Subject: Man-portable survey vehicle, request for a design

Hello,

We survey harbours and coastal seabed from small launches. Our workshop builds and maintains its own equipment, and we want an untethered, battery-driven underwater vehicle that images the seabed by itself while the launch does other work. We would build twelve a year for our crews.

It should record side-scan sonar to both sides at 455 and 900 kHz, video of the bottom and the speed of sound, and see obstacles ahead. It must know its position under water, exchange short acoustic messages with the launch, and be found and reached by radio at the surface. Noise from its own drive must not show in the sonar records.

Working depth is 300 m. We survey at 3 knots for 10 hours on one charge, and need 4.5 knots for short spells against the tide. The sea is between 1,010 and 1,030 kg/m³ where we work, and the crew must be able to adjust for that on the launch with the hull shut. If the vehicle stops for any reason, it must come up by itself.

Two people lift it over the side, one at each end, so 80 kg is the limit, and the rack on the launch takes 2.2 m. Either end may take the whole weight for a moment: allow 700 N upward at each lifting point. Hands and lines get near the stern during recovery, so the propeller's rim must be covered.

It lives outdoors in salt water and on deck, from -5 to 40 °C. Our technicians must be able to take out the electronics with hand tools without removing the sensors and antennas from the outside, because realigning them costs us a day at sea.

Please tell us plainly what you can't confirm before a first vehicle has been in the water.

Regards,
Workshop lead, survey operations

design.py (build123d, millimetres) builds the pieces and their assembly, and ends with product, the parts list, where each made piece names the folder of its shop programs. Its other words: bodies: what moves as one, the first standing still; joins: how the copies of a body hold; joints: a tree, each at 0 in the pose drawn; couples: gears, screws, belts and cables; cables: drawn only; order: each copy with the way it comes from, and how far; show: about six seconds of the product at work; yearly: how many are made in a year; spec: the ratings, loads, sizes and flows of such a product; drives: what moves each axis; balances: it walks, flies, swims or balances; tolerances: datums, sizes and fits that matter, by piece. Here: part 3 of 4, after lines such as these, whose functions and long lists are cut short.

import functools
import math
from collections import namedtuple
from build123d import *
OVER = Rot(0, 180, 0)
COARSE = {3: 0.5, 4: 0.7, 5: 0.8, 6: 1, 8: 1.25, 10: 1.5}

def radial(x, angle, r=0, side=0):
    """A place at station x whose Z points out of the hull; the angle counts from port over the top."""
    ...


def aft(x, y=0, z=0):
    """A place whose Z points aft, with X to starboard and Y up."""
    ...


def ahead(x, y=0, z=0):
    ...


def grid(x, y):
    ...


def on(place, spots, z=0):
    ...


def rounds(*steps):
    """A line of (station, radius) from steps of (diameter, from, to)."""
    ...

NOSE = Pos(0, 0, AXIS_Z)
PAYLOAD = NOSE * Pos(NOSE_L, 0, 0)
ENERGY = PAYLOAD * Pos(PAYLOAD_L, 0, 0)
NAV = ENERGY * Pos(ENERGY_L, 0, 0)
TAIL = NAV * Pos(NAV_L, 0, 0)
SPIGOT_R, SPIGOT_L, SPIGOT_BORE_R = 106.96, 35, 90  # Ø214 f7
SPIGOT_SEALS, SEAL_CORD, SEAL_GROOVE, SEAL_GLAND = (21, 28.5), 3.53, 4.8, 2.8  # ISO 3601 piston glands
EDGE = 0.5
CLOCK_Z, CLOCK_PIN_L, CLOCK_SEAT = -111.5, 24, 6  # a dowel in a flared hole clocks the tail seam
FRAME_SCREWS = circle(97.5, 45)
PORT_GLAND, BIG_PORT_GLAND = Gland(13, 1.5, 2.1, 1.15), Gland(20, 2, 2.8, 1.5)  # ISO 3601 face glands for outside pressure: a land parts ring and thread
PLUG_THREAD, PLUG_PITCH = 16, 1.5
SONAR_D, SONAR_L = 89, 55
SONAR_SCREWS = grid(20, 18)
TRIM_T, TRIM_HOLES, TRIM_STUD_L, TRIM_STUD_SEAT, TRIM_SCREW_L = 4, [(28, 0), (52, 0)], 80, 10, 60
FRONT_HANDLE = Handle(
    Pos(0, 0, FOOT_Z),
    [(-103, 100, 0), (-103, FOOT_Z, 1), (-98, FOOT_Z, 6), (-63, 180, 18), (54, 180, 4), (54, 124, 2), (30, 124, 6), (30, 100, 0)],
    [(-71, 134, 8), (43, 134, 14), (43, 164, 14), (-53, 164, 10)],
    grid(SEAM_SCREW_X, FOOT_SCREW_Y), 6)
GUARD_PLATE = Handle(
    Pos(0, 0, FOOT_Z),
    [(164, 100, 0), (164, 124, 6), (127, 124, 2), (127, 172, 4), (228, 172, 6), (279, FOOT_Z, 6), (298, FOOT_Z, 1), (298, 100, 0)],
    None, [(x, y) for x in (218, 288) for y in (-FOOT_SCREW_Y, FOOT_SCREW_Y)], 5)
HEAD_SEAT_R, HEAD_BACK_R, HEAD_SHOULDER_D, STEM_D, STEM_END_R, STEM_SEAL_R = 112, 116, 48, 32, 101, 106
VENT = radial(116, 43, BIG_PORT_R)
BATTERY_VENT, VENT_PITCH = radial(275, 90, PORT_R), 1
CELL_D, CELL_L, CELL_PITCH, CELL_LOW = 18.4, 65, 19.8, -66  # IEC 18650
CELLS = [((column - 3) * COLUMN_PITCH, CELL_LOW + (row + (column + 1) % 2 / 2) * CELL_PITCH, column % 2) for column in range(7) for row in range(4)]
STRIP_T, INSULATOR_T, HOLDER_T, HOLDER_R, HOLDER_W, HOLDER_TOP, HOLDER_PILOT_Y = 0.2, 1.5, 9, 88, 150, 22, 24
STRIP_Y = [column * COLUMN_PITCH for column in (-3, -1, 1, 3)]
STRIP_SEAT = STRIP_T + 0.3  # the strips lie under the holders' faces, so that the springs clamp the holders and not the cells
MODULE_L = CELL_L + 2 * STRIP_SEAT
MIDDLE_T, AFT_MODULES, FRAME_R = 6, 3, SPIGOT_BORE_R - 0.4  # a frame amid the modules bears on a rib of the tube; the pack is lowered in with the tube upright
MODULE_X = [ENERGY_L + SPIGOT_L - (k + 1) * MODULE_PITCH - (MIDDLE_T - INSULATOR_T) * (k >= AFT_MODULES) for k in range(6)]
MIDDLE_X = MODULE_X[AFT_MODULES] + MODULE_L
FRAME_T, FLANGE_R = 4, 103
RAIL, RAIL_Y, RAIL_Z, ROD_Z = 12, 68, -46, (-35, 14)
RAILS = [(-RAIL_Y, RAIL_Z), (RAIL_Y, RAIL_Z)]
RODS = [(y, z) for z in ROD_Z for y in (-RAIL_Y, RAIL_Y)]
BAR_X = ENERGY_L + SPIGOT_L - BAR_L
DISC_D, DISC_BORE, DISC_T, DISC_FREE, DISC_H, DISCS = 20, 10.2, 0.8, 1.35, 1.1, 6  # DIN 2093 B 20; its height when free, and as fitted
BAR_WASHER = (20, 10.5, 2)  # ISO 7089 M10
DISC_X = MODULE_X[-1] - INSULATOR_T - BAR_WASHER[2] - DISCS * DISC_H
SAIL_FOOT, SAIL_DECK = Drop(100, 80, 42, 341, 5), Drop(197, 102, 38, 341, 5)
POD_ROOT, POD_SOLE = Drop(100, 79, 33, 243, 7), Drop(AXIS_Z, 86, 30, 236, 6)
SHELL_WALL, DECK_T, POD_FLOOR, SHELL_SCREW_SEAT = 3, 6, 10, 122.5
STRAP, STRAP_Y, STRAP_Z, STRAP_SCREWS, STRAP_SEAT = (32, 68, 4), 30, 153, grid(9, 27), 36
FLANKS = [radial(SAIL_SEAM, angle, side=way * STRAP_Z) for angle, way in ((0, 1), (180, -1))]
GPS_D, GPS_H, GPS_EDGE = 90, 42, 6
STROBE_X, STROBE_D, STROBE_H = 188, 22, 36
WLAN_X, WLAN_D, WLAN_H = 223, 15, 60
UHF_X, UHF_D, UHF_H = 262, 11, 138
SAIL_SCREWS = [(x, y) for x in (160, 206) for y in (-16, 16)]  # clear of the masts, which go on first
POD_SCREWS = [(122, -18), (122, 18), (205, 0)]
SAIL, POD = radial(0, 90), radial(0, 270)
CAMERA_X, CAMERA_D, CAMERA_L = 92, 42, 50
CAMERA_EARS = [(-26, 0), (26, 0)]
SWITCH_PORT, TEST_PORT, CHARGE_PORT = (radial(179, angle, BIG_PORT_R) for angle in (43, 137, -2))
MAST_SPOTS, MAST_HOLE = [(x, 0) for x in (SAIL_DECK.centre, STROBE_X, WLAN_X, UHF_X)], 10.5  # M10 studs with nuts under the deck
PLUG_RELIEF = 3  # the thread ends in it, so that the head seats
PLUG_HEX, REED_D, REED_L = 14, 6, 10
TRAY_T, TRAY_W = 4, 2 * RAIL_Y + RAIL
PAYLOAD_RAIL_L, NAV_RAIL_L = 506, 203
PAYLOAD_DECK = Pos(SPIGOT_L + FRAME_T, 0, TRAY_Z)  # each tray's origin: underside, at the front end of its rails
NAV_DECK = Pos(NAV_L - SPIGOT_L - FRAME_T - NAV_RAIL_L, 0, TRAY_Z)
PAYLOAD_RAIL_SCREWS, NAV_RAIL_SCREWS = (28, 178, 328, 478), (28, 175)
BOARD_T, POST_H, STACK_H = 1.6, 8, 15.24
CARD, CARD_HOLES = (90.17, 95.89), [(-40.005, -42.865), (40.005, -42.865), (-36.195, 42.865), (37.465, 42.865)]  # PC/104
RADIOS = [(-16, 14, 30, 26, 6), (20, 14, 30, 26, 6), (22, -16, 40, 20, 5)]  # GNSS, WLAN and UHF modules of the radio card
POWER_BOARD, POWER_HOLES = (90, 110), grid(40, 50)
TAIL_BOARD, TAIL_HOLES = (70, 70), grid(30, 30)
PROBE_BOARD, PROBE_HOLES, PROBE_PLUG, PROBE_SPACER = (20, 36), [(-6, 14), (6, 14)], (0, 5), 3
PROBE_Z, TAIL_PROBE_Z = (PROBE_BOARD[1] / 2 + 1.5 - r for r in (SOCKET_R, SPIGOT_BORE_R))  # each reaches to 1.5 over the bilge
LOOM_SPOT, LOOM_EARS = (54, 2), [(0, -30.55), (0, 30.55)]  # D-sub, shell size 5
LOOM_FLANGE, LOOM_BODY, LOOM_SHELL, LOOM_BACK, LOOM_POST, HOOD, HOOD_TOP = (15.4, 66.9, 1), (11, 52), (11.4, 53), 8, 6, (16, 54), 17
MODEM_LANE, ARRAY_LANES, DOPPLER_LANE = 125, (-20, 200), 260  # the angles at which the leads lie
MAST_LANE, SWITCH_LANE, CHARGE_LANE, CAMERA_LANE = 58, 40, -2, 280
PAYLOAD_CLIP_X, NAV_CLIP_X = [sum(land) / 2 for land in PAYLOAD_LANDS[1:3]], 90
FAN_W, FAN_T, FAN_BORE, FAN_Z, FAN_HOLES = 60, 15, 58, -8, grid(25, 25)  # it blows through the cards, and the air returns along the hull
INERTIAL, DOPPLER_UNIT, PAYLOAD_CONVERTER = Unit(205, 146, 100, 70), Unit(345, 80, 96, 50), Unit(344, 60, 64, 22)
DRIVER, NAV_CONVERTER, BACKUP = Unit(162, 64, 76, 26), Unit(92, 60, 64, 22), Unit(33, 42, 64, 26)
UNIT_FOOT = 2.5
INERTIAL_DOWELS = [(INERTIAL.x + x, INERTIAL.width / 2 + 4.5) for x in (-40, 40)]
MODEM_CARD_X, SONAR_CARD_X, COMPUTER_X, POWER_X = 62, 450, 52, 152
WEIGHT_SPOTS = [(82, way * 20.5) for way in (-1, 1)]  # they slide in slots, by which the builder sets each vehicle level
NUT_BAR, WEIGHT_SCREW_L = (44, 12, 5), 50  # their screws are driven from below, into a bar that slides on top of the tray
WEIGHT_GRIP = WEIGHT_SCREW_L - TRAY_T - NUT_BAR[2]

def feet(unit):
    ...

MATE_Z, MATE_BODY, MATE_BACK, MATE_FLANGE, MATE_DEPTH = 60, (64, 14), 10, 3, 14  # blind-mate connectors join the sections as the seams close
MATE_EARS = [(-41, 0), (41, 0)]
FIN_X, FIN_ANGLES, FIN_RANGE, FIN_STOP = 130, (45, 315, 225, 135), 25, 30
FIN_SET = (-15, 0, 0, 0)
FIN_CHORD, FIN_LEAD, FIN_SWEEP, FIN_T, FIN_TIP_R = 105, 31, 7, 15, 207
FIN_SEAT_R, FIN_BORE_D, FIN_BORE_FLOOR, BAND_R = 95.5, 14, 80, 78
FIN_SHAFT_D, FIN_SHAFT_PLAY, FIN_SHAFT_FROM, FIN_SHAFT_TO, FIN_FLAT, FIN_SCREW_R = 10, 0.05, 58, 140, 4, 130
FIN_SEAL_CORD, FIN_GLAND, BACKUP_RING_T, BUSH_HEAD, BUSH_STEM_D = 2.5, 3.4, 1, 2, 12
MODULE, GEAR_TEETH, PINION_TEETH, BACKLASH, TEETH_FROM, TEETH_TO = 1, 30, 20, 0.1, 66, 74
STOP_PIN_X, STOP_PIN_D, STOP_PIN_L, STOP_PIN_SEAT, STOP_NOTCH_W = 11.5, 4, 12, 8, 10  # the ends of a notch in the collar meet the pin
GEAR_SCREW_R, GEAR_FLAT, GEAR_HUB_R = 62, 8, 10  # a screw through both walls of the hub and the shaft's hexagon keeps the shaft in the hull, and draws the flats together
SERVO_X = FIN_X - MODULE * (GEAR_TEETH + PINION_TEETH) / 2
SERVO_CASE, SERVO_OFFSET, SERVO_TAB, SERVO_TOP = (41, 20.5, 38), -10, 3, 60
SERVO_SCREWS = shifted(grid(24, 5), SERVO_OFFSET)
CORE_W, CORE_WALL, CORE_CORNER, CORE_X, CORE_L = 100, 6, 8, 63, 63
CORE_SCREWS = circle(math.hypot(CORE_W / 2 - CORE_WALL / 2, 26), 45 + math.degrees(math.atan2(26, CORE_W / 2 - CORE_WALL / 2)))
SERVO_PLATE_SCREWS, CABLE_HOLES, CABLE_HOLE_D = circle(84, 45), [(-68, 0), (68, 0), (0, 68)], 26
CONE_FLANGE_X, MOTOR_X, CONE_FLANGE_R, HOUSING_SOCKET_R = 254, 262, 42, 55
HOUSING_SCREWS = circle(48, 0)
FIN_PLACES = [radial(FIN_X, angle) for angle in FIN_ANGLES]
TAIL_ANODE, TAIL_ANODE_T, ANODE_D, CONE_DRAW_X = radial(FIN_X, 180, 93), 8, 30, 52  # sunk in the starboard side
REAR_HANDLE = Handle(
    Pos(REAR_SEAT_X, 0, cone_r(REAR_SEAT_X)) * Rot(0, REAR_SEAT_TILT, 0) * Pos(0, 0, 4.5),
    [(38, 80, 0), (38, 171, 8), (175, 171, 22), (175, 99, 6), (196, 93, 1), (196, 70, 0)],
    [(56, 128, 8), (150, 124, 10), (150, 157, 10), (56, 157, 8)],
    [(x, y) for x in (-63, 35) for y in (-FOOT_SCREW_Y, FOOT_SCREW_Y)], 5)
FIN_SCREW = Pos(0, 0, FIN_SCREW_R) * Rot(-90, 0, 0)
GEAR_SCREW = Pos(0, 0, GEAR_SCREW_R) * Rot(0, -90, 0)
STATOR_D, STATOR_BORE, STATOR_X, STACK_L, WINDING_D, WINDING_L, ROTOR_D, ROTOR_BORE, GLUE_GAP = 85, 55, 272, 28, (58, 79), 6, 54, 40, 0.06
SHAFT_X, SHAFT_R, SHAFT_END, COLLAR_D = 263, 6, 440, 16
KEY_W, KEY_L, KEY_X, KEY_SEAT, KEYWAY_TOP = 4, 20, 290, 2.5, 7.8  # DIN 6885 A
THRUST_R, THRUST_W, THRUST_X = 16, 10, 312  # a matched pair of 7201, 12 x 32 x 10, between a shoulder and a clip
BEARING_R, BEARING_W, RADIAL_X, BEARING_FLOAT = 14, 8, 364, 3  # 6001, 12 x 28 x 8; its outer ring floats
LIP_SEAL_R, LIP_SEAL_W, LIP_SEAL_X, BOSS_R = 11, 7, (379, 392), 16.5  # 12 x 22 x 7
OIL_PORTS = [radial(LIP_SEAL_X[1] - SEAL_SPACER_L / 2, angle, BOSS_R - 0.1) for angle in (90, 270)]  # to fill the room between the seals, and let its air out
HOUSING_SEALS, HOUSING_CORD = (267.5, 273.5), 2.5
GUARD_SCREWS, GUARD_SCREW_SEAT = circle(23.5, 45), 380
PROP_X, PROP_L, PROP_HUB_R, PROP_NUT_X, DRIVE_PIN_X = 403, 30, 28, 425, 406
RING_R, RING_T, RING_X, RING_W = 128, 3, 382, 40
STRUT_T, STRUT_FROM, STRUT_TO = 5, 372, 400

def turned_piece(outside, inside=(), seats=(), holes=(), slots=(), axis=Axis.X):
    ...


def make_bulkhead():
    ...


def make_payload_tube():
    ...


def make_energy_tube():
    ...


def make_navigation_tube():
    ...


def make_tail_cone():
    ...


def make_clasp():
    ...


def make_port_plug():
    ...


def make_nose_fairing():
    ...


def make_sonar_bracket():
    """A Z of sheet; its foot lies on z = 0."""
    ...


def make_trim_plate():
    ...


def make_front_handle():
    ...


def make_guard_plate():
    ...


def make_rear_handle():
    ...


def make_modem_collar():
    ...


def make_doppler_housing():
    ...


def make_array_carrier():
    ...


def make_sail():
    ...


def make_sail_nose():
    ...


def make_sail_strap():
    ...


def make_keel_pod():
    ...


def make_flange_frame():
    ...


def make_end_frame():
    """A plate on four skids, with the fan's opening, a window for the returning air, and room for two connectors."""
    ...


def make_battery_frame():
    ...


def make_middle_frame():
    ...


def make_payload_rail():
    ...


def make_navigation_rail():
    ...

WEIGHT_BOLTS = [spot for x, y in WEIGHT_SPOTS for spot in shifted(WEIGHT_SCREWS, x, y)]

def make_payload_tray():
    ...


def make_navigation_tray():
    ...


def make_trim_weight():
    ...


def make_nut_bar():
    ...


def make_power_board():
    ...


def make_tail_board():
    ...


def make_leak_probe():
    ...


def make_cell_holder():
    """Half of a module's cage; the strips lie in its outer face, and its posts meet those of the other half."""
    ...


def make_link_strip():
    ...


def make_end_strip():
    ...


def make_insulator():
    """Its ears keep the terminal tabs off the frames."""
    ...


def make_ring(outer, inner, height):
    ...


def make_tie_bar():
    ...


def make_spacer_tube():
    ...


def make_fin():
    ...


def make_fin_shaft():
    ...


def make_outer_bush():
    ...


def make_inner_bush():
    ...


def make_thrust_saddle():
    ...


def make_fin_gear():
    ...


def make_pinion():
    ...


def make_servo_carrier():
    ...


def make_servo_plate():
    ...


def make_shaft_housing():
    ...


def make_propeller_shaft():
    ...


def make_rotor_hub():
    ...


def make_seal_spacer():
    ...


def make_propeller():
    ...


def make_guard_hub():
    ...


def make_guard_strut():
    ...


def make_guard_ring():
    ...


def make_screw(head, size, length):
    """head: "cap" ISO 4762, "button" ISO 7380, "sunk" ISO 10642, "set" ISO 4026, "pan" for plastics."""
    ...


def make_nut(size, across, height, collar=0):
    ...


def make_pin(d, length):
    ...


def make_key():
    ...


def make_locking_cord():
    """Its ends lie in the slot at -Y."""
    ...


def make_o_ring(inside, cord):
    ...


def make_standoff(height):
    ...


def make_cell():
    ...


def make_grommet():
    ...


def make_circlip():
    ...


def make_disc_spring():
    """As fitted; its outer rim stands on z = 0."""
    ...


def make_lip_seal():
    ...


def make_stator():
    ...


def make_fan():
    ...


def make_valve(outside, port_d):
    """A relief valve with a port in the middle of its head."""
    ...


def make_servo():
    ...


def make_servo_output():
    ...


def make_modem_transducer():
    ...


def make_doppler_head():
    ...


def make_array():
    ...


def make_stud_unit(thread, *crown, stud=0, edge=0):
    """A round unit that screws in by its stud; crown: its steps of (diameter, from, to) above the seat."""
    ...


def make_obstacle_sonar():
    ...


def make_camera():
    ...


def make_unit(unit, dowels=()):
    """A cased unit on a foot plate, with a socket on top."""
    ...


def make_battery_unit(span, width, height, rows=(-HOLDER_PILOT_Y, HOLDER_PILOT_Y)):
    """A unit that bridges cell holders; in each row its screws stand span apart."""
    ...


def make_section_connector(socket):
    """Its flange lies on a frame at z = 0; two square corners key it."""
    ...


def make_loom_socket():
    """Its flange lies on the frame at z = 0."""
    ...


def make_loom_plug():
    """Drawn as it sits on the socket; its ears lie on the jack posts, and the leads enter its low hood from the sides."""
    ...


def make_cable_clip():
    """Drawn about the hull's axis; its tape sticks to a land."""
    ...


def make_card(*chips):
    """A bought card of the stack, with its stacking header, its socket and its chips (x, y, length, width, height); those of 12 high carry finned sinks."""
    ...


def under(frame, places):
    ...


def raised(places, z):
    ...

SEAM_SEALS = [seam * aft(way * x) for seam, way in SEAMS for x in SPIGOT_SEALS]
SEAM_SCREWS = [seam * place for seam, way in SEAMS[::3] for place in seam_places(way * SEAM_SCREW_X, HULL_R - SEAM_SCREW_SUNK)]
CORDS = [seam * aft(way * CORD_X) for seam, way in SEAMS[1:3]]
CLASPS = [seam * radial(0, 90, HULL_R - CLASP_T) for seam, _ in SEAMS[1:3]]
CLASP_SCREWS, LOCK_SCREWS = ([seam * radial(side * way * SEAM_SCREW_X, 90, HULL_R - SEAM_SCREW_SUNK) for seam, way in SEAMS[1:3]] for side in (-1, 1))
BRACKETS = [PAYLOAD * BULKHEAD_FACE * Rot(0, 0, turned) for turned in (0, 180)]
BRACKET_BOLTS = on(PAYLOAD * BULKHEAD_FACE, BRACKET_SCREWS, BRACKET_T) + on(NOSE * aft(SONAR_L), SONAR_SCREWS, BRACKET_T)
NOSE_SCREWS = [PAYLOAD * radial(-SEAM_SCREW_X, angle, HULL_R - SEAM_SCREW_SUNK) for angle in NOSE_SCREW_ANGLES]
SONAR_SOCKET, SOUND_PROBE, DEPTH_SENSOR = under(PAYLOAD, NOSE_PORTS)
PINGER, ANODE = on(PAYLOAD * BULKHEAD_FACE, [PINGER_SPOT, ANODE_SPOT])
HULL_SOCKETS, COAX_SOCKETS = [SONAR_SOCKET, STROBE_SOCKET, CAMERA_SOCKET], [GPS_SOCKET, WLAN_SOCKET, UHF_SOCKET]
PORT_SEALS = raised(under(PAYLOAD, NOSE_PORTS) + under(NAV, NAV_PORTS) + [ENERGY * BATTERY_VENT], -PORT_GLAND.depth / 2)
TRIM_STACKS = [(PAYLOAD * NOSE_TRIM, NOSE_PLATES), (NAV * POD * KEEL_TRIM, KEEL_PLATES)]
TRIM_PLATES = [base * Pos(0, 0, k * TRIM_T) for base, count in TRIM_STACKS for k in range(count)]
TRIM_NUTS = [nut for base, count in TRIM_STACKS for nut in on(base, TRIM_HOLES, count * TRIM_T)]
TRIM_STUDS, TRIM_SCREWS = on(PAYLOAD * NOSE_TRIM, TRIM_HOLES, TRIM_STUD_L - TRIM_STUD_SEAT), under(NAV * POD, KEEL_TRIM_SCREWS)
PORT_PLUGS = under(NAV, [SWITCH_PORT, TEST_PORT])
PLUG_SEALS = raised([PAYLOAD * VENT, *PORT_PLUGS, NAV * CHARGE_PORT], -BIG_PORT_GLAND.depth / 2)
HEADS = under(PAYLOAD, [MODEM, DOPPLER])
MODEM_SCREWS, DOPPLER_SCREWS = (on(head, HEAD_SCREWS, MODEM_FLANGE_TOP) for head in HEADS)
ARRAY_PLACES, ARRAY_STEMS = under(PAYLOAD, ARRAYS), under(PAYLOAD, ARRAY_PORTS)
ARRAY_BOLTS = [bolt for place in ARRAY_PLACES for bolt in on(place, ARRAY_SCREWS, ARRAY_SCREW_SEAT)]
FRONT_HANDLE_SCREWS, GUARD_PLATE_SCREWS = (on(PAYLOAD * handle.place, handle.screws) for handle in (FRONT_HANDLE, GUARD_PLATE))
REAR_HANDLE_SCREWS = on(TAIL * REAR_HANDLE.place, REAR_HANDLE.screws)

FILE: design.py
SHELL_SCREWS = on(NAV * SAIL, SAIL_SCREWS, SHELL_SCREW_SEAT) + on(NAV * POD, POD_SCREWS, SHELL_SCREW_SEAT)
STRAPS = raised(under(NAV, FLANKS), STRAP_Y - STRAP[2])
STRAP_BOLTS = [bolt for flank in under(NAV, FLANKS) for bolt in on(flank, STRAP_SCREWS, STRAP_SEAT)]
GPS, STROBE, WLAN, UHF = MASTS = on(NAV, MAST_SPOTS, SAIL_DECK.z)
MAST_NUTS = [mast * Pos(0, 0, -DECK_T) * OVER for mast in MASTS]
CAMERA = NAV * POD * Pos(CAMERA_X, 0, 0)
CAMERA_SCREWS = on(CAMERA * Pos(0, 0, POD_SOLE.z - POD_FLOOR - 3) * OVER, CAMERA_EARS)

FLANGES = [PAYLOAD * aft(SPIGOT_L), NAV * aft(SPIGOT_L), TAIL * ahead(-SPIGOT_L)]
FLANGE_SCREWS = [screw for flange in FLANGES for screw in on(flange, FRAME_SCREWS, FRAME_T)]
FORE_TRAY, NAV_TRAY_PLACE = PAYLOAD * PAYLOAD_DECK, NAV * NAV_DECK
END_FRAMES = [FLANGES[0] * Pos(0, 0, FRAME_T + PAYLOAD_RAIL_L), FLANGES[2] * Pos(0, 0, FRAME_T + NAV_RAIL_L)]
FANS = [frame * Pos(0, FAN_Z, FRAME_T) for frame in END_FRAMES]
FAN_SCREWS = [screw for fan in FANS for screw in on(fan, FAN_HOLES, FAN_T)]
PAYLOAD_RAILS, NAV_RAILS = (on(deck, [(0, y) for y, _ in RAILS], -RAIL / 2) for deck in (FORE_TRAY, NAV_TRAY_PLACE))
RAIL_BOLTS = [bolt for flange, end in zip(FLANGES[::2], END_FRAMES) for bolt in on(flange * OVER, RAILS) + on(end, RAILS, FRAME_T)]
TRAY_SCREWS = [screw for deck, row in ((FORE_TRAY, PAYLOAD_RAIL_SCREWS), (NAV_TRAY_PLACE, NAV_RAIL_SCREWS)) for screw in on(deck, [(x, y) for x in row for y, _ in RAILS], TRAY_T)]
INERTIAL_PLACE, DOPPLER_UNIT_PLACE = (FORE_TRAY * Pos(unit.x, 0, TRAY_T) for unit in (INERTIAL, DOPPLER_UNIT))
HUNG = [(FORE_TRAY, PAYLOAD_CONVERTER), (NAV_TRAY_PLACE, NAV_CONVERTER), (NAV_TRAY_PLACE, DRIVER), (NAV_TRAY_PLACE, BACKUP)]
FORE_SUPPLY, NAV_SUPPLY, DRIVER_PLACE, BACKUP_PLACE = (deck * Pos(unit.x, 0, 0) * OVER for deck, unit in HUNG)
UNIT_SCREWS = on(FORE_TRAY, feet(INERTIAL) + feet(DOPPLER_UNIT), TRAY_T + UNIT_FOOT) + [place * OVER for deck, unit in HUNG for place in on(deck, feet(unit), -UNIT_FOOT)]
WEIGHTS = on(FORE_TRAY, WEIGHT_SPOTS)
WEIGHT_CLAMPS = [place * OVER for place in on(FORE_TRAY, WEIGHT_BOLTS, -WEIGHT_GRIP)]
SERVO_PLATE = TAIL * ahead(CORE_X)
STACKS = [(FORE_TRAY * Pos(MODEM_CARD_X, 0, TRAY_T), CARD_HOLES, 1), (FORE_TRAY * Pos(SONAR_CARD_X, 0, TRAY_T), CARD_HOLES, 2),
          (NAV_TRAY_PLACE * Pos(COMPUTER_X, 0, TRAY_T), CARD_HOLES, 4), (NAV_TRAY_PLACE * Pos(POWER_X, 0, TRAY_T), POWER_HOLES, 1), (SERVO_PLATE * Pos(0, 0, FRAME_T), TAIL_HOLES, 1)]
MODEM_CARDS, SONAR_CARDS, COMPUTER_CARDS, (POWER_PLACE,), (TAIL_BOARD_PLACE,) = LEVELS = [
    [base * Pos(0, 0, POST_H + level * (STACK_H + BOARD_T)) for level in range(count)] for base, _, count in STACKS]
SHORT_POSTS = [post for base, holes, _ in STACKS for post in on(base, holes)]
TALL_POSTS = [post for card in SONAR_CARDS[:-1] + COMPUTER_CARDS[:-1] for post in on(card, CARD_HOLES, BOARD_T)]
BOARD_SCREWS = [screw for cards, (_, holes, _) in zip(LEVELS, STACKS) for screw in on(cards[-1], holes, BOARD_T)]

BATTERY_FRAME = ENERGY * ahead(BAR_X)
PROBE_SEATS = [face * Pos(0, PROBE_Z, FRAME_T) for face in FLANGES] + [SERVO_PLATE * Pos(0, TAIL_PROBE_Z, FRAME_T)]
PROBES = raised(PROBE_SEATS, PROBE_SPACER)
PROBE_SPACERS = [spacer for seat in PROBE_SEATS for spacer in on(seat, PROBE_HOLES)]
PROBE_SCREWS = raised(PROBE_SPACERS, PROBE_SPACER + BOARD_T)
SECTION_SOCKETS, SECTION_PLUGS = ([frame * Pos(0, MATE_Z, FRAME_T) for frame in frames] for frames in ((BATTERY_FRAME, FLANGES[1]), END_FRAMES))
MATE_SCREWS = [screw for place in SECTION_SOCKETS + SECTION_PLUGS for screw in on(place, MATE_EARS, MATE_FLANGE)]
LOOMS = [frame * Pos(*LOOM_SPOT, FRAME_T) for frame in END_FRAMES]
JACK_POSTS = [post for loom in LOOMS for post in on(loom, LOOM_EARS, LOOM_FLANGE[2])]
LOOM_SCREWS = raised(JACK_POSTS, LOOM_POST + LOOM_FLANGE[2])
PAYLOAD_CLIPS = [PAYLOAD * radial(x, angle) for x in PAYLOAD_CLIP_X for angle in (MODEM_LANE, *ARRAY_LANES)] + [PAYLOAD * radial(PAYLOAD_CLIP_X[1], DOPPLER_LANE)]
CLIPS = PAYLOAD_CLIPS + [NAV * radial(NAV_CLIP_X, angle) for angle in (MAST_LANE, SWITCH_LANE, CHARGE_LANE, CAMERA_LANE)]
MODULES = [ENERGY * aft(x) for x in MODULE_X]
HOLDERS = [holder for module in MODULES for holder in (module, module * Pos(0, 0, MODULE_L) * OVER)]
CELL_PLACES = [module * Pos(y, z, STRIP_SEAT + CELL_L * back) * Rot(0, 180 * back, 0) for module in MODULES for y, z, back in CELLS]
LINK_STRIPS = [holder * Pos(y, 0, STRIP_SEAT - STRIP_T) for holder in HOLDERS for y in STRIP_Y[:3]]
END_STRIPS = [holder * Pos(STRIP_Y[3], 0, STRIP_SEAT - STRIP_T) for holder in HOLDERS]
INSULATORS = raised(MODULES[:AFT_MODULES] + MODULES[AFT_MODULES + 1:], MODULE_L) + raised(MODULES[-1:], -INSULATOR_T)
TIE_BARS = on(ENERGY * aft(BAR_X), RODS)
DISC_SPRINGS = [place * Pos(0, 0, DISC_H) * OVER if k % 2 == 0 else place for k in range(DISCS) for place in on(ENERGY * aft(DISC_X), RODS, (DISCS - 1 - k) * DISC_H)]
BAR_WASHERS = [place for z in (DISCS * DISC_H, -BAR_WASHER[2]) for place in on(ENERGY * aft(DISC_X), RODS, z)]
BAR_SCREWS = on(FLANGES[1], RODS, FRAME_T) + on(BATTERY_FRAME, RODS, FRAME_T)
MODULE_TOPS = [ENERGY * Pos(x + MODULE_L / 2, 0, HOLDER_TOP) for x in MODULE_X]
TOP_SPAN, CONTACTOR_H, FUSE_H, MANAGER_H, CHARGE_H, CHARGE_W = MODULE_L - HOLDER_T, 44, 22, 16, 16, 18
CONTACTOR, FUSE, MANAGERS = MODULE_TOPS[4], MODULE_TOPS[2], MODULE_TOPS[1::2]
CHARGE_DIODE, CHARGE_FUSE = on(MODULE_TOPS[0], [(0, -HOLDER_PILOT_Y), (0, HOLDER_PILOT_Y)])
TOP_SCREWS = [screw for top in (CONTACTOR, FUSE, *MANAGERS, MODULE_TOPS[0]) for screw in on(top, grid(TOP_SPAN / 2, HOLDER_PILOT_Y), UNIT_FOOT)]

FIN_AXES = under(TAIL, FIN_PLACES)
FINS = [axis * Rot(0, 0, angle) for axis, angle in zip(FIN_AXES, FIN_SET)]
SERVOS = [axis * Pos(SERVO_X - FIN_X, 0, 0) for axis in FIN_AXES]
PINIONS = [servo * Rot(0, 0, 180 / PINION_TEETH - angle * GEAR_TEETH / PINION_TEETH) for servo, angle in zip(SERVOS, FIN_SET)]
FIN_SEAL_R = FIN_BORE_FLOOR + BUSH_HEAD + FIN_GLAND / 2
FIN_SEALS = raised(FIN_AXES, FIN_SEAL_R) + raised(FIN_AXES, FIN_SEAL_R + FIN_GLAND + BACKUP_RING_T)
STOP_PINS = [axis * Pos(STOP_PIN_X, 0, FIN_SEAT_R - STOP_PIN_SEAT) for axis in FIN_AXES]
FIN_BOLTS = [fin * FIN_SCREW * Pos(0, 0, FIN_T / 2 - 0.2) for fin in FINS]
GEAR_BOLTS = [fin * GEAR_SCREW * Pos(0, 0, GEAR_FLAT) for fin in FINS]
SERVO_BOLTS = [bolt for servo in SERVOS for bolt in on(servo, SERVO_SCREWS, CORE_W / 2 + SERVO_TAB)]
CORE_BOLTS, SERVO_PLATE_BOLTS = on(SERVO_PLATE, CORE_SCREWS, FRAME_T), on(SERVO_PLATE, SERVO_PLATE_SCREWS, FRAME_T)
MOTOR_PLACE = TAIL * aft(STATOR_X) * Rot(0, 0, 90)
THRUST_BEARINGS = [TAIL * aft(THRUST_X + k * THRUST_W) for k in range(2)]
OIL_PLUGS = raised(under(TAIL, OIL_PORTS), -0.2)
HOUSING_BOLTS = on(TAIL * ahead(CONE_FLANGE_X), HOUSING_SCREWS)
GUARD_BOLTS = on(TAIL * aft(GUARD_SCREW_SEAT), GUARD_SCREWS)
STRUTS = [TAIL * Rot(90 * k, 0, 0) * Pos(0, 0, -STRUT_T / 2) for k in range(4)]


def copies(shape, places):
    return [place * shape for place in places]


if __name__ == "__main__":
    converter, computer = make_unit(NAV_CONVERTER), make_card((0, 0, 40, 40, 12), (-30, 8, 14, 22, 3), (30, 8, 14, 22, 3))
    connector = make_stud_unit(10, (20, 0, 5), (13, 5, 10))
    assembly = Compound(children=[
        PAYLOAD * make_payload_tube(),  # Payload tube-1
        ENERGY * make_energy_tube(),  # Energy tube-1
        NAV * make_navigation_tube(),  # Navigation tube-1
        TAIL * make_tail_cone(),  # Tail cone-1
        PAYLOAD * make_bulkhead(),  # Front bulkhead-1
        *copies(make_o_ring(208, SEAL_CORD), SEAM_SEALS),  # Seam O-ring
        *copies(make_screw("sunk", 5, 16), SEAM_SCREWS),  # Seam screw
        TAIL * ahead(CLOCK_SEAT, 0, CLOCK_Z) * make_pin(3, CLOCK_PIN_L),  # Clocking pin-1
        *copies(make_locking_cord(), CORDS),  # Locking cord
        *copies(make_clasp(), CLASPS),  # Clasp
        *copies(make_screw("sunk", 4, 10), CLASP_SCREWS),  # Clasp screw, thread lock
        *copies(make_screw("sunk", 4, 10), LOCK_SCREWS),  # Bonding screw
        NOSE * make_nose_fairing(),  # Nose fairing-1
        *copies(make_screw("sunk", 4, 12), NOSE_SCREWS),  # Nose screw, thread lock
        NOSE * ahead(SONAR_L) * make_obstacle_sonar(),  # Obstacle sonar-1
        *copies(make_sonar_bracket(), BRACKETS),  # Sonar bracket
        *copies(make_screw("button", 5, 10), BRACKET_BOLTS),  # Bracket screw, thread lock
        SOUND_PROBE * make_stud_unit(10, (24, 0, 55), (6, 55, 80), (18, 80, 84)),  # Sound velocity probe-1
        DEPTH_SENSOR * make_stud_unit(10, (22, 0, 24), (12, 24, 30)),  # Depth sensor-1
        PINGER * make_stud_unit(5, (28, 0, 70)),  # Emergency pinger-1
        ANODE * make_stud_unit(5, (ANODE_D, 0, 16)),  # Anode-1
        TAIL * TAIL_ANODE * make_stud_unit(5, (ANODE_D, 0, TAIL_ANODE_T)),  # Tail anode-1
        *copies(make_trim_plate(), TRIM_PLATES),  # Trim plate
        *copies(turned_piece(rounds((6, -TRIM_STUD_L, 0)), axis=Axis.Z), TRIM_STUDS),  # Trim stud, thread lock
        *copies(make_screw("sunk", 6, TRIM_SCREW_L), TRIM_SCREWS),  # Trim screw
        *copies(make_nut(6, 10, 5.2, 1.8), TRIM_NUTS),  # Trim nut
        *copies(connector, HULL_SOCKETS),  # Hull connector
        *copies(connector, COAX_SOCKETS),  # Antenna connector
        *copies(make_o_ring(PORT_GLAND.bore, PORT_GLAND.cord), PORT_SEALS),  # Port O-ring
        *copies(make_port_plug(), PORT_PLUGS),  # Port plug
        PAYLOAD * VENT * make_valve(make_port_plug(), 5),  # Relief valve-1
        ENERGY * BATTERY_VENT * make_valve(make_stud_unit(10, (20, 0, 3), stud=6), 6),  # Battery vent-1
        *copies(make_o_ring(BIG_PORT_GLAND.bore, BIG_PORT_GLAND.cord), PLUG_SEALS),  # Plug O-ring
        NAV * SWITCH_PORT * Pos(0, 0, -12) * make_pin(REED_D - 0.1, REED_L),  # Magnetic switch-1
        NAV * CHARGE_PORT * make_stud_unit(PLUG_THREAD, (34, 0, 4), (16, 4, 11)),  # Charge socket-1
        PAYLOAD * FRONT_HANDLE.place * make_front_handle(),  # Front handle-1
        PAYLOAD * GUARD_PLATE.place * make_guard_plate(),  # Modem guard plate-1
        TAIL * REAR_HANDLE.place * make_rear_handle(),  # Rear handle-1
        *copies(make_screw("button", 6, 25), FRONT_HANDLE_SCREWS),  # Front handle screw, thread lock
        *copies(make_screw("button", 5, 12), GUARD_PLATE_SCREWS),  # Guard plate screw
        *copies(make_screw("button", 5, 16), REAR_HANDLE_SCREWS),  # Rear handle screw
        HEADS[0] * make_modem_collar(),  # Modem collar-1
        HEADS[0] * make_modem_transducer(),  # Modem transducer-1
        *copies(make_screw("sunk", 5, 20), MODEM_SCREWS),  # Modem screw, thread lock
        HEADS[1] * make_doppler_housing(),  # Doppler fairing-1
        HEADS[1] * make_doppler_head(),  # Doppler head-1
        *copies(make_screw("cap", 5, 20), DOPPLER_SCREWS),  # Doppler screw, thread lock
        *copies(make_o_ring(29, 2), raised(HEADS, STEM_SEAL_R)),  # Stem O-ring
        *copies(make_array_carrier(), ARRAY_PLACES),  # Array carrier
        *copies(make_array(), ARRAY_PLACES),  # Side-scan array
        *copies(make_o_ring(17, 2), raised(ARRAY_STEMS, STEM_SEAL_R)),  # Array O-ring
        *copies(make_screw("cap", 5, 20), ARRAY_BOLTS),  # Array screw, thread lock
        NAV * make_sail(),  # Sail-1
        NAV * make_sail_nose(),  # Sail nose-1
        *copies(make_sail_strap(), STRAPS),  # Sail strap
        *copies(make_screw("sunk", 4, 10), STRAP_BOLTS),  # Strap screw, nylon patch
        *copies(make_nut(10, 16, 5), MAST_NUTS),  # Mast nut, thread lock
        GPS * make_stud_unit(10, (GPS_D, 0, GPS_H), edge=GPS_EDGE),  # Satellite antenna-1
        STROBE * make_stud_unit(10, (STROBE_D, 0, STROBE_H)),  # Strobe-1
        WLAN * make_stud_unit(10, (WLAN_D, 0, WLAN_H)),  # WLAN antenna-1
        UHF * make_stud_unit(10, (UHF_D + 3, 0, 6), (UHF_D, 6, UHF_H)),  # UHF antenna-1
        NAV * POD * make_keel_pod(),  # Keel pod-1
        CAMERA * make_camera(),  # Camera-1
        *copies(make_screw("pan", 2.9, 9.5), CAMERA_SCREWS),  # Camera screw
        *copies(make_screw("cap", 5, 16), SHELL_SCREWS),  # Sail and pod screw, thread lock
        *copies(make_flange_frame(), FLANGES),  # Flange frame
        *copies(make_screw("cap", 4, 12), FLANGE_SCREWS),  # Flange screw
        *copies(make_end_frame(), END_FRAMES),  # End frame
        *copies(make_fan(), FANS),  # Fan
        *copies(make_screw("button", 3, 20), FAN_SCREWS),  # Fan screw, nylon patch
        *copies(make_payload_rail(), PAYLOAD_RAILS),  # Payload rail
        *copies(make_navigation_rail(), NAV_RAILS),  # Navigation rail
        *copies(make_screw("cap", 6, 16), RAIL_BOLTS),  # Rail screw, thread lock
        FORE_TRAY * make_payload_tray(),  # Payload tray-1
        NAV_TRAY_PLACE * make_navigation_tray(),  # Navigation tray-1
        *copies(make_screw("cap", 4, 12), TRAY_SCREWS),  # Tray screw, thread lock
        *copies(make_trim_weight(), WEIGHTS),  # Trim weight
        *copies(make_nut_bar(), raised(WEIGHTS, TRAY_T)),  # Nut bar
        *copies(make_screw("cap", 5, WEIGHT_SCREW_L), WEIGHT_CLAMPS),  # Weight screw, nylon patch
        INERTIAL_PLACE * make_unit(INERTIAL, INERTIAL_DOWELS),  # Inertial unit-1
        *copies(make_pin(3, 8), on(FORE_TRAY, INERTIAL_DOWELS)),  # Inertial dowel
        DOPPLER_UNIT_PLACE * make_unit(DOPPLER_UNIT),  # Doppler electronics-1
        FORE_SUPPLY * converter,  # Payload converter-1
        NAV_SUPPLY * converter,  # Service converter-1
        DRIVER_PLACE * make_unit(DRIVER),  # Motor driver-1
        BACKUP_PLACE * make_unit(BACKUP),  # Backup battery-1
        *copies(make_screw("button", 3, 6), UNIT_SCREWS),  # Unit screw, nylon patch
        MODEM_CARDS[0] * make_card((-15, 0, 28, 28, 12), (22, 0, 20, 20, 3)),  # Modem card-1
        SONAR_CARDS[0] * make_card((-18, 0, 24, 44, 12), (18, 0, 24, 44, 12)),  # Sonar transceiver-1
        SONAR_CARDS[1] * computer,  # Sonar processor-1
        *copies(computer, COMPUTER_CARDS[:2]),  # Computer
        COMPUTER_CARDS[2] * make_card((0, 0, 20, 20, 3), (36, 0, 12, 60, 10)),  # Network switch-1
        COMPUTER_CARDS[3] * make_card(*RADIOS),  # Radio card-1
        POWER_PLACE * make_power_board(),  # Power board-1

        TAIL_BOARD_PLACE * make_tail_board(),  # Tail board-1
        *copies(make_standoff(POST_H), SHORT_POSTS),  # Short standoff
        *copies(make_standoff(STACK_H), TALL_POSTS),  # Tall standoff
        *copies(make_screw("button", 3, 6), BOARD_SCREWS),  # Board screw
        *copies(make_leak_probe(), PROBES),  # Leak probe
        *copies(make_ring(6, 3.2, PROBE_SPACER), PROBE_SPACERS),  # Probe spacer
        *copies(make_screw("button", 3, 8), PROBE_SCREWS),  # Probe screw
        *copies(make_section_connector(True), SECTION_SOCKETS),  # Section socket
        *copies(make_section_connector(False), SECTION_PLUGS),  # Section plug
        *copies(make_screw("button", 3, 6), MATE_SCREWS),  # Connector screw
        *copies(make_loom_socket(), LOOMS),  # Loom socket
        *copies(make_standoff(LOOM_POST), JACK_POSTS),  # Jack post
        *copies(make_loom_plug(), LOOMS),  # Loom plug
        *copies(make_screw("button", 3, 5), LOOM_SCREWS),  # Loom screw, nylon patch
        *copies(make_cable_clip(), CLIPS),  # Cable clip
        *copies(make_cell_holder(), HOLDERS),  # Cell holder
        *copies(make_cell(), CELL_PLACES),  # Cell
        *copies(make_link_strip(), LINK_STRIPS),  # Link strip
        *copies(make_end_strip(), END_STRIPS),  # Terminal strip
        *copies(make_insulator(), INSULATORS),  # Insulator
        BATTERY_FRAME * make_battery_frame(),  # Battery frame-1
        *copies(make_tie_bar(), TIE_BARS),  # Tie bar
        ENERGY * aft(MIDDLE_X) * make_middle_frame(),  # Middle frame-1
        *copies(make_spacer_tube(), TIE_BARS),  # Spacer tube
        *copies(make_ring(*BAR_WASHER), BAR_WASHERS),  # Bar washer
        *copies(make_disc_spring(), DISC_SPRINGS),  # Battery spring
        *copies(make_screw("cap", 6, 16), BAR_SCREWS),  # Bar screw, thread lock
        CONTACTOR * make_battery_unit(TOP_SPAN, 38, CONTACTOR_H),  # Contactor-1
        FUSE * make_battery_unit(TOP_SPAN, 24, FUSE_H),  # Main fuse-1
        CHARGE_DIODE * make_battery_unit(TOP_SPAN, CHARGE_W, CHARGE_H, [0]),  # Charge diode-1
        CHARGE_FUSE * make_battery_unit(TOP_SPAN, CHARGE_W, CHARGE_H, [0]),  # Charge fuse-1
        *copies(make_battery_unit(TOP_SPAN, 54, MANAGER_H), MANAGERS),  # Battery manager
        *copies(make_screw("pan", 2.9, 9.5), TOP_SCREWS),  # Holder screw
        *copies(make_fin(), FINS),  # Fin
        *copies(make_fin_shaft(), FINS),  # Fin shaft
        *copies(make_screw("sunk", 4, 10), FIN_BOLTS),  # Fin screw, thread lock
        *copies(make_fin_gear(), FINS),  # Fin gear
        *copies(make_screw("cap", 3, 16), GEAR_BOLTS),  # Gear cross screw, thread lock
        *copies(make_thrust_saddle(), FIN_AXES),  # Thrust saddle
        *copies(make_inner_bush(), FIN_AXES),  # Inner bush
        *copies(make_outer_bush(), FIN_AXES),  # Outer bush
        *copies(make_o_ring(9.5, FIN_SEAL_CORD), FIN_SEALS),  # Fin O-ring
        *copies(make_ring(FIN_BORE_D, FIN_SHAFT_D + 0.1, BACKUP_RING_T), raised(FIN_AXES, FIN_SEAL_R + FIN_GLAND / 2)),  # Backup ring
        *copies(make_pin(STOP_PIN_D, STOP_PIN_L), STOP_PINS),  # Stop pin
        *copies(make_servo(), SERVOS),  # Fin servo
        *copies(make_servo_output(), PINIONS),  # Servo output
        *copies(make_pinion(), PINIONS),  # Pinion
        *copies(make_ring(9, 3.2, 0.8), raised(PINIONS, TEETH_TO)),  # Pinion washer
        *copies(make_screw("button", 3, 8), raised(PINIONS, TEETH_TO + 0.8)),  # Pinion screw, thread lock
        *copies(make_screw("button", 3, 8), SERVO_BOLTS),  # Servo screw, thread lock
        TAIL * Pos(CORE_X, 0, 0) * Rot(-45, 0, 0) * make_servo_carrier(),  # Servo carrier-1
        SERVO_PLATE * make_servo_plate(),  # Servo plate-1
        *copies(make_grommet(), on(SERVO_PLATE, CABLE_HOLES)),  # Grommet
        *copies(make_screw("button", 3, 10), CORE_BOLTS),  # Carrier screw
        *copies(make_screw("cap", 4, 12), SERVO_PLATE_BOLTS),  # Servo plate screw
        TAIL * make_shaft_housing(),  # Shaft housing-1
        *copies(make_o_ring(106, HOUSING_CORD), [TAIL * aft(x) for x in HOUSING_SEALS]),  # Housing O-ring
        *copies(make_screw("cap", 4, 16), HOUSING_BOLTS),  # Housing screw, thread lock
        MOTOR_PLACE * make_stator(),  # Propulsion motor-1
        MOTOR_PLACE * make_ring(ROTOR_D, ROTOR_BORE, STACK_L),  # Motor rotor-1
        MOTOR_PLACE * make_rotor_hub(),  # Rotor hub-1
        TAIL * Pos(KEY_X, 0, SHAFT_R - KEY_SEAT) * make_key(),  # Rotor key-1
        TAIL * make_propeller_shaft(),  # Propeller shaft-1
        *copies(make_ring(18.4, 2 * SHAFT_R, THRUST_W), THRUST_BEARINGS),  # Thrust bearing inner ring
        *copies(make_ring(2 * THRUST_R, 18.5, THRUST_W), THRUST_BEARINGS),  # Thrust bearing outer ring
        TAIL * aft(RADIAL_X) * make_ring(17.1, 2 * SHAFT_R, BEARING_W),  # Radial bearing inner ring-1
        TAIL * aft(RADIAL_X) * make_ring(2 * BEARING_R, 17.2, BEARING_W),  # Radial bearing outer ring-1
        TAIL * ahead(STATOR_X) * make_ring(17, 12.1, 1),  # Bearing shim-1
        TAIL * ahead(STATOR_X - 1) * make_nut(12, 18, 6),  # Bearing nut, thread lock-1
        TAIL * ahead(THRUST_X) * make_circlip(),  # Circlip-1
        *copies(make_lip_seal(), [TAIL * aft(x) for x in LIP_SEAL_X]),  # Shaft seal
        TAIL * ahead(LIP_SEAL_X[1]) * make_seal_spacer(),  # Seal spacer-1
        *copies(make_screw("set", 4, 5), OIL_PLUGS),  # Oil plug, thread sealant
        TAIL * Pos(DRIVE_PIN_X, 0, -12) * make_pin(3, 24),  # Drive pin-1
        TAIL * Pos(PROP_X, 0, 0) * make_propeller(),  # Propeller-1
        TAIL * aft(PROP_NUT_X) * make_ring(21, 8.4, 4),  # Propeller washer-1
        TAIL * aft(PROP_NUT_X + 4) * make_nut(8, 13, 6.8, 2.4),  # Propeller nut-1
        TAIL * make_guard_hub(),  # Guard hub-1
        *copies(make_guard_strut(), STRUTS),  # Guard strut
        TAIL * aft(RING_X) * make_guard_ring(),  # Guard ring-1
        *copies(make_screw("cap", 4, 20), GUARD_BOLTS),  # Guard screw, thread lock
    ])


# ---------------------------------------------------------------- the product
ALUMINIUM, SHEET, STAINLESS, TITANIUM, NYLON, ACETAL = "aluminium 6061-T6", "aluminium 5052-H32", "stainless steel 316", "titanium grade 2", "PA12", "acetal (POM)"
YELLOW, BLACK, GREY, BARE, STEEL = "#d6c80a paint", "#1b1c1e plastic", "#868d92 paint", "aluminium", "stainless steel"
AFT, AHEAD, ABOVE, BELOW = [1, 0, 0], [-1, 0, 0], [0, 0, 1], [0, 0, -1]


def made(folder, material, finish, **more):
    return {"folder": folder, "material": material, "finish": finish, **more}


def bought(name, finish, material, grams, *threads, **more):
    return {"bought": name, "finish": finish, "material": material, "grams": grams, **({"threads": list(threads)} if threads else {}), **more}


def fastener(name, finish=STEEL):
    return {"bought": name, "material": STAINLESS, "finish": finish}  # A4-80


def o_ring(size):
    return {"bought": f"ORING {size}", "material": "rubber NBR", "finish": "black rubber"}


def thread(male, size, start, end, pitch=0, spot=(0, 0)):
    return {"male": male, "d": size, "pitch": pitch or COARSE[size], "from": [*spot, start], "to": [*spot, end]}


def axial_thread(size, start, end, pitch):
    return {"male": True, "d": size, "pitch": pitch, "from": [start, 0, 0], "to": [end, 0, 0]}


def point(place, x=0, y=0, z=0):
    return [round(value, 3) for value in (place * Pos(x, y, z)).position]


def along(place, length=1):
    return [round(length * value, 5) for value in place.z_axis.direction]


def names(piece, numbers):
    return [f"{piece}-{n}" for n in numbers]


def batch(k, size):
    """The numbers of the k-th lot of that size, counted from 0."""
    return range(k * size + 1, (k + 1) * size + 1)


def put(copies_, way=None, travel=60):
    return {"put": [copies_] if isinstance(copies_, str) else copies_, **({"from": way, "travel": travel} if way else {})}


def fit(piece, places, numbers=None, travel=30, way=1):
    """Steps that bring copies in along their own axes, those that point alike together."""
    lots = {}
    for n in numbers or range(1, len(places) + 1):
        lots.setdefault(tuple(along(places[n - 1], way)), []).append(f"{piece}-{n}")
    return [put(lot, list(direction), travel) for direction, lot in lots.items()]


def stretch(piece, numbers):
    return {"put": names(piece, numbers), "in_place": "opened"}


def group(name, *steps):
    return {"group": name, "steps": [step for item in steps for step in (item if isinstance(item, list) else [item])]}


def stack_steps(k, cards, first_tall=0):
    """Standoffs, cards and screws of the k-th stack."""
    way = along(STACKS[k][0])
    steps = fit("Short standoff", SHORT_POSTS, batch(k, 4))
    for level, card in enumerate(cards):
        steps += fit("Tall standoff", TALL_POSTS, batch(first_tall + level - 1, 4)) if level else []
        steps.append(put(card, way))
    return steps + fit("Board screw", BOARD_SCREWS, batch(k, 4))


def probe_steps(k):
    return fit("Probe spacer", PROBE_SPACERS, batch(k, 2), 10) + fit("Leak probe", PROBES, [k + 1], 10) + fit("Probe screw", PROBE_SCREWS, batch(k, 2), 15)


def mate_steps(piece, places, n, lot):
    return fit(piece, places, [n]) + fit("Connector screw", MATE_SCREWS, batch(lot, 2), 15)


def end_frame_steps(k):
    """Fan and loom socket of the k-th end frame."""
    return fit("Fan", FANS, [k + 1]) + fit("Fan screw, nylon patch", FAN_SCREWS, batch(k, 4)) + fit("Loom socket", LOOMS, [k + 1]) + fit("Jack post", JACK_POSTS, batch(k, 2))


def loom_steps(k):
    """The chassis is home, and the wall's loom is plugged on in the open mouth."""
    return fit("Loom plug", LOOMS, [k + 1]) + fit("Loom screw, nylon patch", LOOM_SCREWS, batch(k, 2), 15)


def trim_steps(k, first):
    base, count = TRIM_STACKS[k]
    return [put(f"Trim plate-{first + n}", along(base), TRIM_STUD_L) for n in range(count)] + fit("Trim nut", TRIM_NUTS, batch(k, 2), 40)


def hung_steps(copy, k):
    return [put(copy, BELOW)] + fit("Unit screw, nylon patch", UNIT_SCREWS, batch(k, 4))


def module_group(k):
    front, back = 2 * k, 2 * k + 1
    return group(f"module {k + 1}", put(f"Cell holder-{front + 1}"), put(names("Cell", batch(k, len(CELLS))), AFT, 80), put(f"Cell holder-{back + 1}", AFT, 80),
                 [put(names("Link strip", batch(side, 3)) + [f"Terminal strip-{side + 1}"], way, 20) for side, way in ((front, AHEAD), (back, AFT))])


def strip_welds():
    """Each cell is spot welded to the strip on each of its ends, on either side of a slit."""
    welds = []
    for k in range(len(MODULES)):
        for n, cell in enumerate(batch(k, len(CELLS))):
            for side, column in ((2 * k, n // 4), (2 * k + 1, 6 - n // 4)):
                welds.append([f"Terminal strip-{side + 1}" if column == 6 else f"Link strip-{3 * side + column // 2 + 1}", f"Cell-{cell}", "weld"])
    return welds


FOUR = range(1, 5)
FIN_NAMES = ("upper port fin", "lower port fin", "lower starboard fin", "upper starboard fin")
SERVO = "brushless servo 24 V, 1.7 N m rated at 1 A, 4 N m peak at 2.4 A, 200:1 gearbox, with absolute magnetic encoder"
MOTOR = "frameless brushless motor 85 x 28, 48 V 400 W, 2.6 N m rated, 5 N m peak, potted, with Hall encoder and thermistor"
THRUST_BEARING = "angular contact ball bearing 7201, 12 x 32 x 10, for paired mounting"
M10_STUD, M16_STUD = thread(True, 10, 0, -12), thread(True, PLUG_THREAD, 0, -12, PLUG_PITCH)

PIECES = {
    "Payload tube": made("payload_tube", ALUMINIUM, YELLOW),
    "Energy tube": made("energy_tube", ALUMINIUM, YELLOW),
    "Navigation tube": made("navigation_tube", ALUMINIUM, YELLOW),
    "Tail cone": made("tail_cone", ALUMINIUM, YELLOW),
    "Front bulkhead": made("bulkhead", ALUMINIUM, BARE),
    "Clasp": made("clasp", SHEET, YELLOW),
    "Nose fairing": made("nose_fairing", NYLON, YELLOW),
    "Sonar bracket": made("sonar_bracket", SHEET, BARE),
    "Port plug": made("port_plug", STAINLESS, STEEL, threads=[thread(True, PLUG_THREAD, -PLUG_RELIEF, -12, PLUG_PITCH)]),
    "Front handle": made("front_handle", ALUMINIUM, GREY),
    "Modem guard plate": made("guard_plate", ALUMINIUM, GREY),
    "Rear handle": made("rear_handle", ALUMINIUM, GREY),
    "Modem collar": made("modem_collar", NYLON, YELLOW),
    "Doppler fairing": made("doppler_housing", NYLON, BLACK),
    "Array carrier": made("array_carrier", ACETAL, BLACK),
    "Sail": made("sail", NYLON, BLACK),
    "Sail nose": made("sail_nose", NYLON, BLACK),
    "Sail strap": made("sail_strap", STAINLESS, STEEL),
    "Keel pod": made("keel_pod", NYLON, BLACK),
    "Flange frame": made("flange_frame", SHEET, BARE),
    "End frame": made("end_frame", SHEET, BARE),
    "Payload rail": made("payload_rail", ALUMINIUM, BARE),
    "Navigation rail": made("navigation_rail", ALUMINIUM, BARE),
    "Payload tray": made("payload_tray", SHEET, BARE),
    "Navigation tray": made("navigation_tray", SHEET, BARE),
    "Trim weight": made("trim_weight", "brass C360", "brass"),
    "Nut bar": made("nut_bar", "brass C360", "brass"),
    "Trim plate": made("trim_plate", STAINLESS, STEEL),
    "Power board": made("power_board", "FR4", "green plastic"),
    "Tail board": made("tail_board", "FR4", "green plastic"),
    "Leak probe": made("leak_probe", "FR4", "green plastic"),
    "Cell holder": made("cell_holder", NYLON, BLACK),
    "Link strip": made("link_strip", "nickel silver", STEEL, flexible=True),
    "Terminal strip": made("end_strip", "nickel silver", STEEL, flexible=True),
    "Insulator": made("insulator", "PP", "white plastic"),
    "Battery frame": made("battery_frame", SHEET, BARE),
    "Tie bar": made("tie_bar", ALUMINIUM, BARE),
    "Middle frame": made("middle_frame", ACETAL, BLACK),
    "Spacer tube": made("spacer_tube", ALUMINIUM, BARE),
    "Fin": made("fin", NYLON, BLACK),
    "Fin shaft": made("fin_shaft", TITANIUM, STEEL),
    "Fin gear": made("fin_gear", "alloy steel 42CrMo4", "blackened steel"),
    "Pinion": made("pinion", "alloy steel 42CrMo4", "blackened steel"),
    "Inner bush": made("inner_bush", ACETAL, "white plastic"),
    "Outer bush": made("outer_bush", ACETAL, BLACK),
    "Thrust saddle": made("thrust_saddle", NYLON, BLACK),
    "Servo carrier": made("servo_carrier", ALUMINIUM, BARE),
    "Servo plate": made("servo_plate", SHEET, BARE),
    "Shaft housing": made("shaft_housing", ALUMINIUM, YELLOW),
    "Propeller shaft": made("propeller_shaft", STAINLESS, STEEL, threads=[axial_thread(12, SHAFT_X, STATOR_X, 1), axial_thread(8, PROP_NUT_X + 2.5, SHAFT_END, 1.25)]),
    "Rotor hub": made("rotor_hub", "steel C45", "blackened steel"),
    "Seal spacer": made("seal_spacer", ACETAL, "white plastic"),
    "Propeller": made("propeller", NYLON, BLACK),
    "Guard hub": made("guard_hub", ALUMINIUM, YELLOW),
    "Guard strut": made("guard_strut", SHEET, YELLOW),
    "Guard ring": made("guard_ring", SHEET, YELLOW),
    "Obstacle sonar": bought("forward obstacle sonar 24 V 6 W, 300 m", "#26343f plastic", "TPU", 620, *[thread(False, 5, 0, 10, spot=spot) for spot in SONAR_SCREWS]),
    "Sound velocity probe": bought("sound velocity probe 24 V 0.3 W, M10", STEEL, TITANIUM, 120, M10_STUD),
    "Depth sensor": bought("pressure sensor 0-40 bar, 24 V, M10", STEEL, STAINLESS, 70, M10_STUD),
    "Emergency pinger": bought("locator pinger 37.5 kHz, self-contained, water activated", BARE, ALUMINIUM, 110, thread(True, 5, 0, -7)),
    "Anode": bought("sacrificial zinc anode 30 x 16, M5 stud", "zinc steel", "zinc", 82, thread(True, 5, 0, -7)),
    "Tail anode": bought("sacrificial zinc anode 30 x 8, M5 stud", "zinc steel", "zinc", 42, thread(True, 5, 0, -7)),
    "Hull connector": bought("subsea bulkhead connector M10, keyed", STEEL, STAINLESS, 25, M10_STUD),
    "Antenna connector": bought("subsea coaxial bulkhead connector M10, 50 ohm", STEEL, STAINLESS, 25, M10_STUD),
    "Locking cord": bought("nylon locking cord 3 x 680", "white plastic", "PA6", 5.5, flexible=True),
    "Section socket": bought("keyed blind-mate socket, 4 power contacts 30 A and 20 signal contacts", BLACK, "PBT-GF30", 35),
    "Section plug": bought("keyed blind-mate plug with floating insert, 4 power contacts 30 A and 20 signal contacts", BLACK, "PBT-GF30", 35),
    "Loom socket": bought("mixed-layout D-sub socket 24W7: 7 coaxial or 20 A power contacts, 17 signal contacts", STEEL, "PBT-GF30", 25),
    "Loom plug": bought("mixed-layout D-sub plug 24W7 with low side-entry hood", BLACK, "PBT-GF30", 35),
    "Jack post": bought("D-sub jack post M3 male-female, 6 high", "brass", "brass C360", 1.3, thread(True, 3, 0, -5), thread(False, 3, LOOM_POST, 1)),
    "Cable clip": bought("self-adhesive cable clip 16 x 16 on acrylic foam tape", "white plastic", "PA6", 1),
    "Charge socket": bought("subsea charge and Ethernet connector M16x1.5, 60 V 20 A, with dummy plug", STEEL, STAINLESS, 55, M16_STUD),
    "Relief valve": bought("pressure relief valve M16x1.5 with vacuum port, opens outward at 0.7 bar, 300 m", STEEL, STAINLESS, 45,
                           thread(True, PLUG_THREAD, -PLUG_RELIEF, -12, PLUG_PITCH)),
    "Battery vent": bought("pressure relief valve M10x1, opens outward at 0.7 bar, 300 m", STEEL, STAINLESS, 9, thread(True, 10, 0, -6, VENT_PITCH)),
    "Magnetic switch": bought("two-pole latching reed switch 6 x 10, 100 V 0.5 A", BLACK, "ABS", 1),
    "Modem transducer": bought("acoustic modem transducer 18-34 kHz, flanged, 300 m", BLACK, "TPU", 620),
    "Doppler head": bought("Doppler log transducer head, four beams, 600 kHz, 300 m", BLACK, "TPU", 650),
    "Side-scan array": bought("side-scan sonar array 455/900 kHz with sealed stem, 300 m", "#26272a plastic", "TPU", 900),
    "Satellite antenna": bought("potted GNSS antenna 90 mm, 300 m, M10", "#26272a plastic", "TPU", 330, M10_STUD),
    "Strobe": bought("potted LED strobe 9-30 V 1 W, 300 m, M10", BLACK, "PC", 25, M10_STUD),
    "WLAN antenna": bought("subsea rod antenna 2.4 GHz, M10", BLACK, "TPU", 22, M10_STUD),
    "UHF antenna": bought("subsea rod antenna UHF, M10", BLACK, "TPU", 30, M10_STUD),
    "Camera": bought("subsea video camera with LED ring 24 V 6 W, 300 m", BLACK, ACETAL, 150),
    "Inertial unit": bought("fibre-optic inertial navigation unit 24 V 12 W", "#2d4f8a paint", ALUMINIUM, 1600),
    "Doppler electronics": bought("Doppler log electronics 24 V 8 W", "#3c4043 paint", ALUMINIUM, 500),
    "Payload converter": bought("isolated DC-DC converter 36-75 V to 24 V 150 W", "black paint", ALUMINIUM, 170),
    "Service converter": bought("isolated DC-DC converter 36-75 V to 24 V 400 W", "black paint", ALUMINIUM, 210),
    "Motor driver": bought("brushless motor driver 60 V 20 A, 30 A peak, RS-485, with current limit and safe torque off", "#9c2020 paint", ALUMINIUM, 220),
    "Backup battery": bought("protected backup pack 11.1 V 2.2 Ah with 24 V charger and thermistor", "blue plastic", "ABS", 150),
    "Modem card": bought("acoustic modem card PC/104 with heat sink, 24 V 10 W", "green plastic", "FR4", 120),
    "Sonar transceiver": bought("side-scan transceiver card PC/104 with heat sinks, 24 V 18 W", "green plastic", "FR4", 150),
    "Sonar processor": bought("side-scan processor card PC/104 with heat sink, 24 V 8 W", "green plastic", "FR4", 110),
    "Computer": bought("single-board computer PC/104 with heat sink, 24 V 8 W", "green plastic", "FR4", 110),
    "Network switch": bought("Ethernet switch card PC/104, 24 V 3 W", "green plastic", "FR4", 85),
    "Radio card": bought("GNSS, UHF and WLAN card PC/104 with antenna sockets and position beacon, 9-30 V 4 W", "green plastic", "FR4", 90),
    "Fan": bought("ball-bearing fan 60 x 15, 24 V 2 W, 9 l/s", BLACK, "PBT-GF30", 45),
    "Cell": bought("lithium-ion cell 18650 3.6 V 3.5 Ah", "#3f8f5a plastic", "steel DC01", 48),
    "Contactor": bought("DC contactor 60 V 50 A, fused and suppressed coil 48 V 2 W", BLACK, "PBT-GF30", 150),
    "Main fuse": bought("fuse 30 A 80 V in its holder", "#b02a20 plastic", "PBT-GF30", 45),
    "Charge diode": bought("ideal-diode blocking module 80 V 30 A, 3 milliohm, with bleed resistor", BLACK, "PBT-GF30", 25),
    "Charge fuse": bought("fuse 15 A 80 V in its holder", "#b02a20 plastic", "PBT-GF30", 25),
    "Battery spring": bought(f"disc spring DIN 2093 B {DISC_D} x {DISC_BORE} x {DISC_T}, free height {DISC_FREE}", "blackened steel", "spring steel", 1.5),
    "Bar washer": fastener("ISO7089 M10"),
    "Battery manager": bought("battery management and protection module 14S 15 A with thermistors", "#2d4f8a paint", ALUMINIUM, 70),
    "Fin servo": bought(SERVO, "#c8641e paint", ALUMINIUM, 78),
    "Servo output": bought(SERVO, STEEL, STAINLESS, 7, thread(False, 3, TEETH_TO - EDGE, TEETH_TO - 10)),
    "Propulsion motor": bought(MOTOR, "black paint", "electrical steel M270-35A", 620),
    "Motor rotor": bought(MOTOR, "steel", "steel C45", 210),
    "Rotor key": bought(f"parallel key DIN 6885 A {KEY_W} x {KEY_W} x {KEY_L}", "steel", "steel C45", 2.4),
    "Thrust bearing inner ring": bought(THRUST_BEARING, "steel", "bearing steel 100Cr6", 11),
    "Thrust bearing outer ring": bought(THRUST_BEARING, "steel", "bearing steel 100Cr6", 26),
    "Radial bearing inner ring": {"bought": "BEARING 6001"},
    "Radial bearing outer ring": {"bought": "BEARING 6001"},
    "Bearing shim": bought("shim ring 12 x 17 x 1", STEEL, STAINLESS, 1),
    "Circlip": bought("retaining clip DIN 472 32 x 1.2", "blackened steel", "spring steel", 2, flexible=True),
    "Shaft seal": bought("spring-loaded rotary lip seal 12 x 22 x 7, PTFE faced, 50 bar", "black rubber", "rubber FKM", 3),
    "Backup ring": bought("PTFE backup ring 10 x 14 x 1", "white plastic", "PTFE", 0.2),
    "Pinion washer": bought("washer DIN 9021 3.2 x 9", STEEL, STAINLESS, 0.3),
    "Propeller washer": bought("heavy washer DIN 7349 8.4 x 21 x 4", STEEL, STAINLESS, 9),
    "Grommet": bought("push-in cable grommet for a 26 hole", "black rubber", "rubber EPDM", 1),
    "Probe spacer": bought("nylon spacer 3.2 x 6 x 3", "white plastic", "PA6", 0.1),
    "Short standoff": bought("hexagon standoff M3 male-female, 8 high", "brass", "brass C360", 1.7, thread(True, 3, 0, -5), thread(False, 3, POST_H, POST_H - 6)),
    "Tall standoff": bought("hexagon standoff M3 male-female, 15.24 high (PC/104)", "brass", "brass C360", 3.2, thread(True, 3, 0, -5), thread(False, 3, STACK_H, STACK_H - 6)),
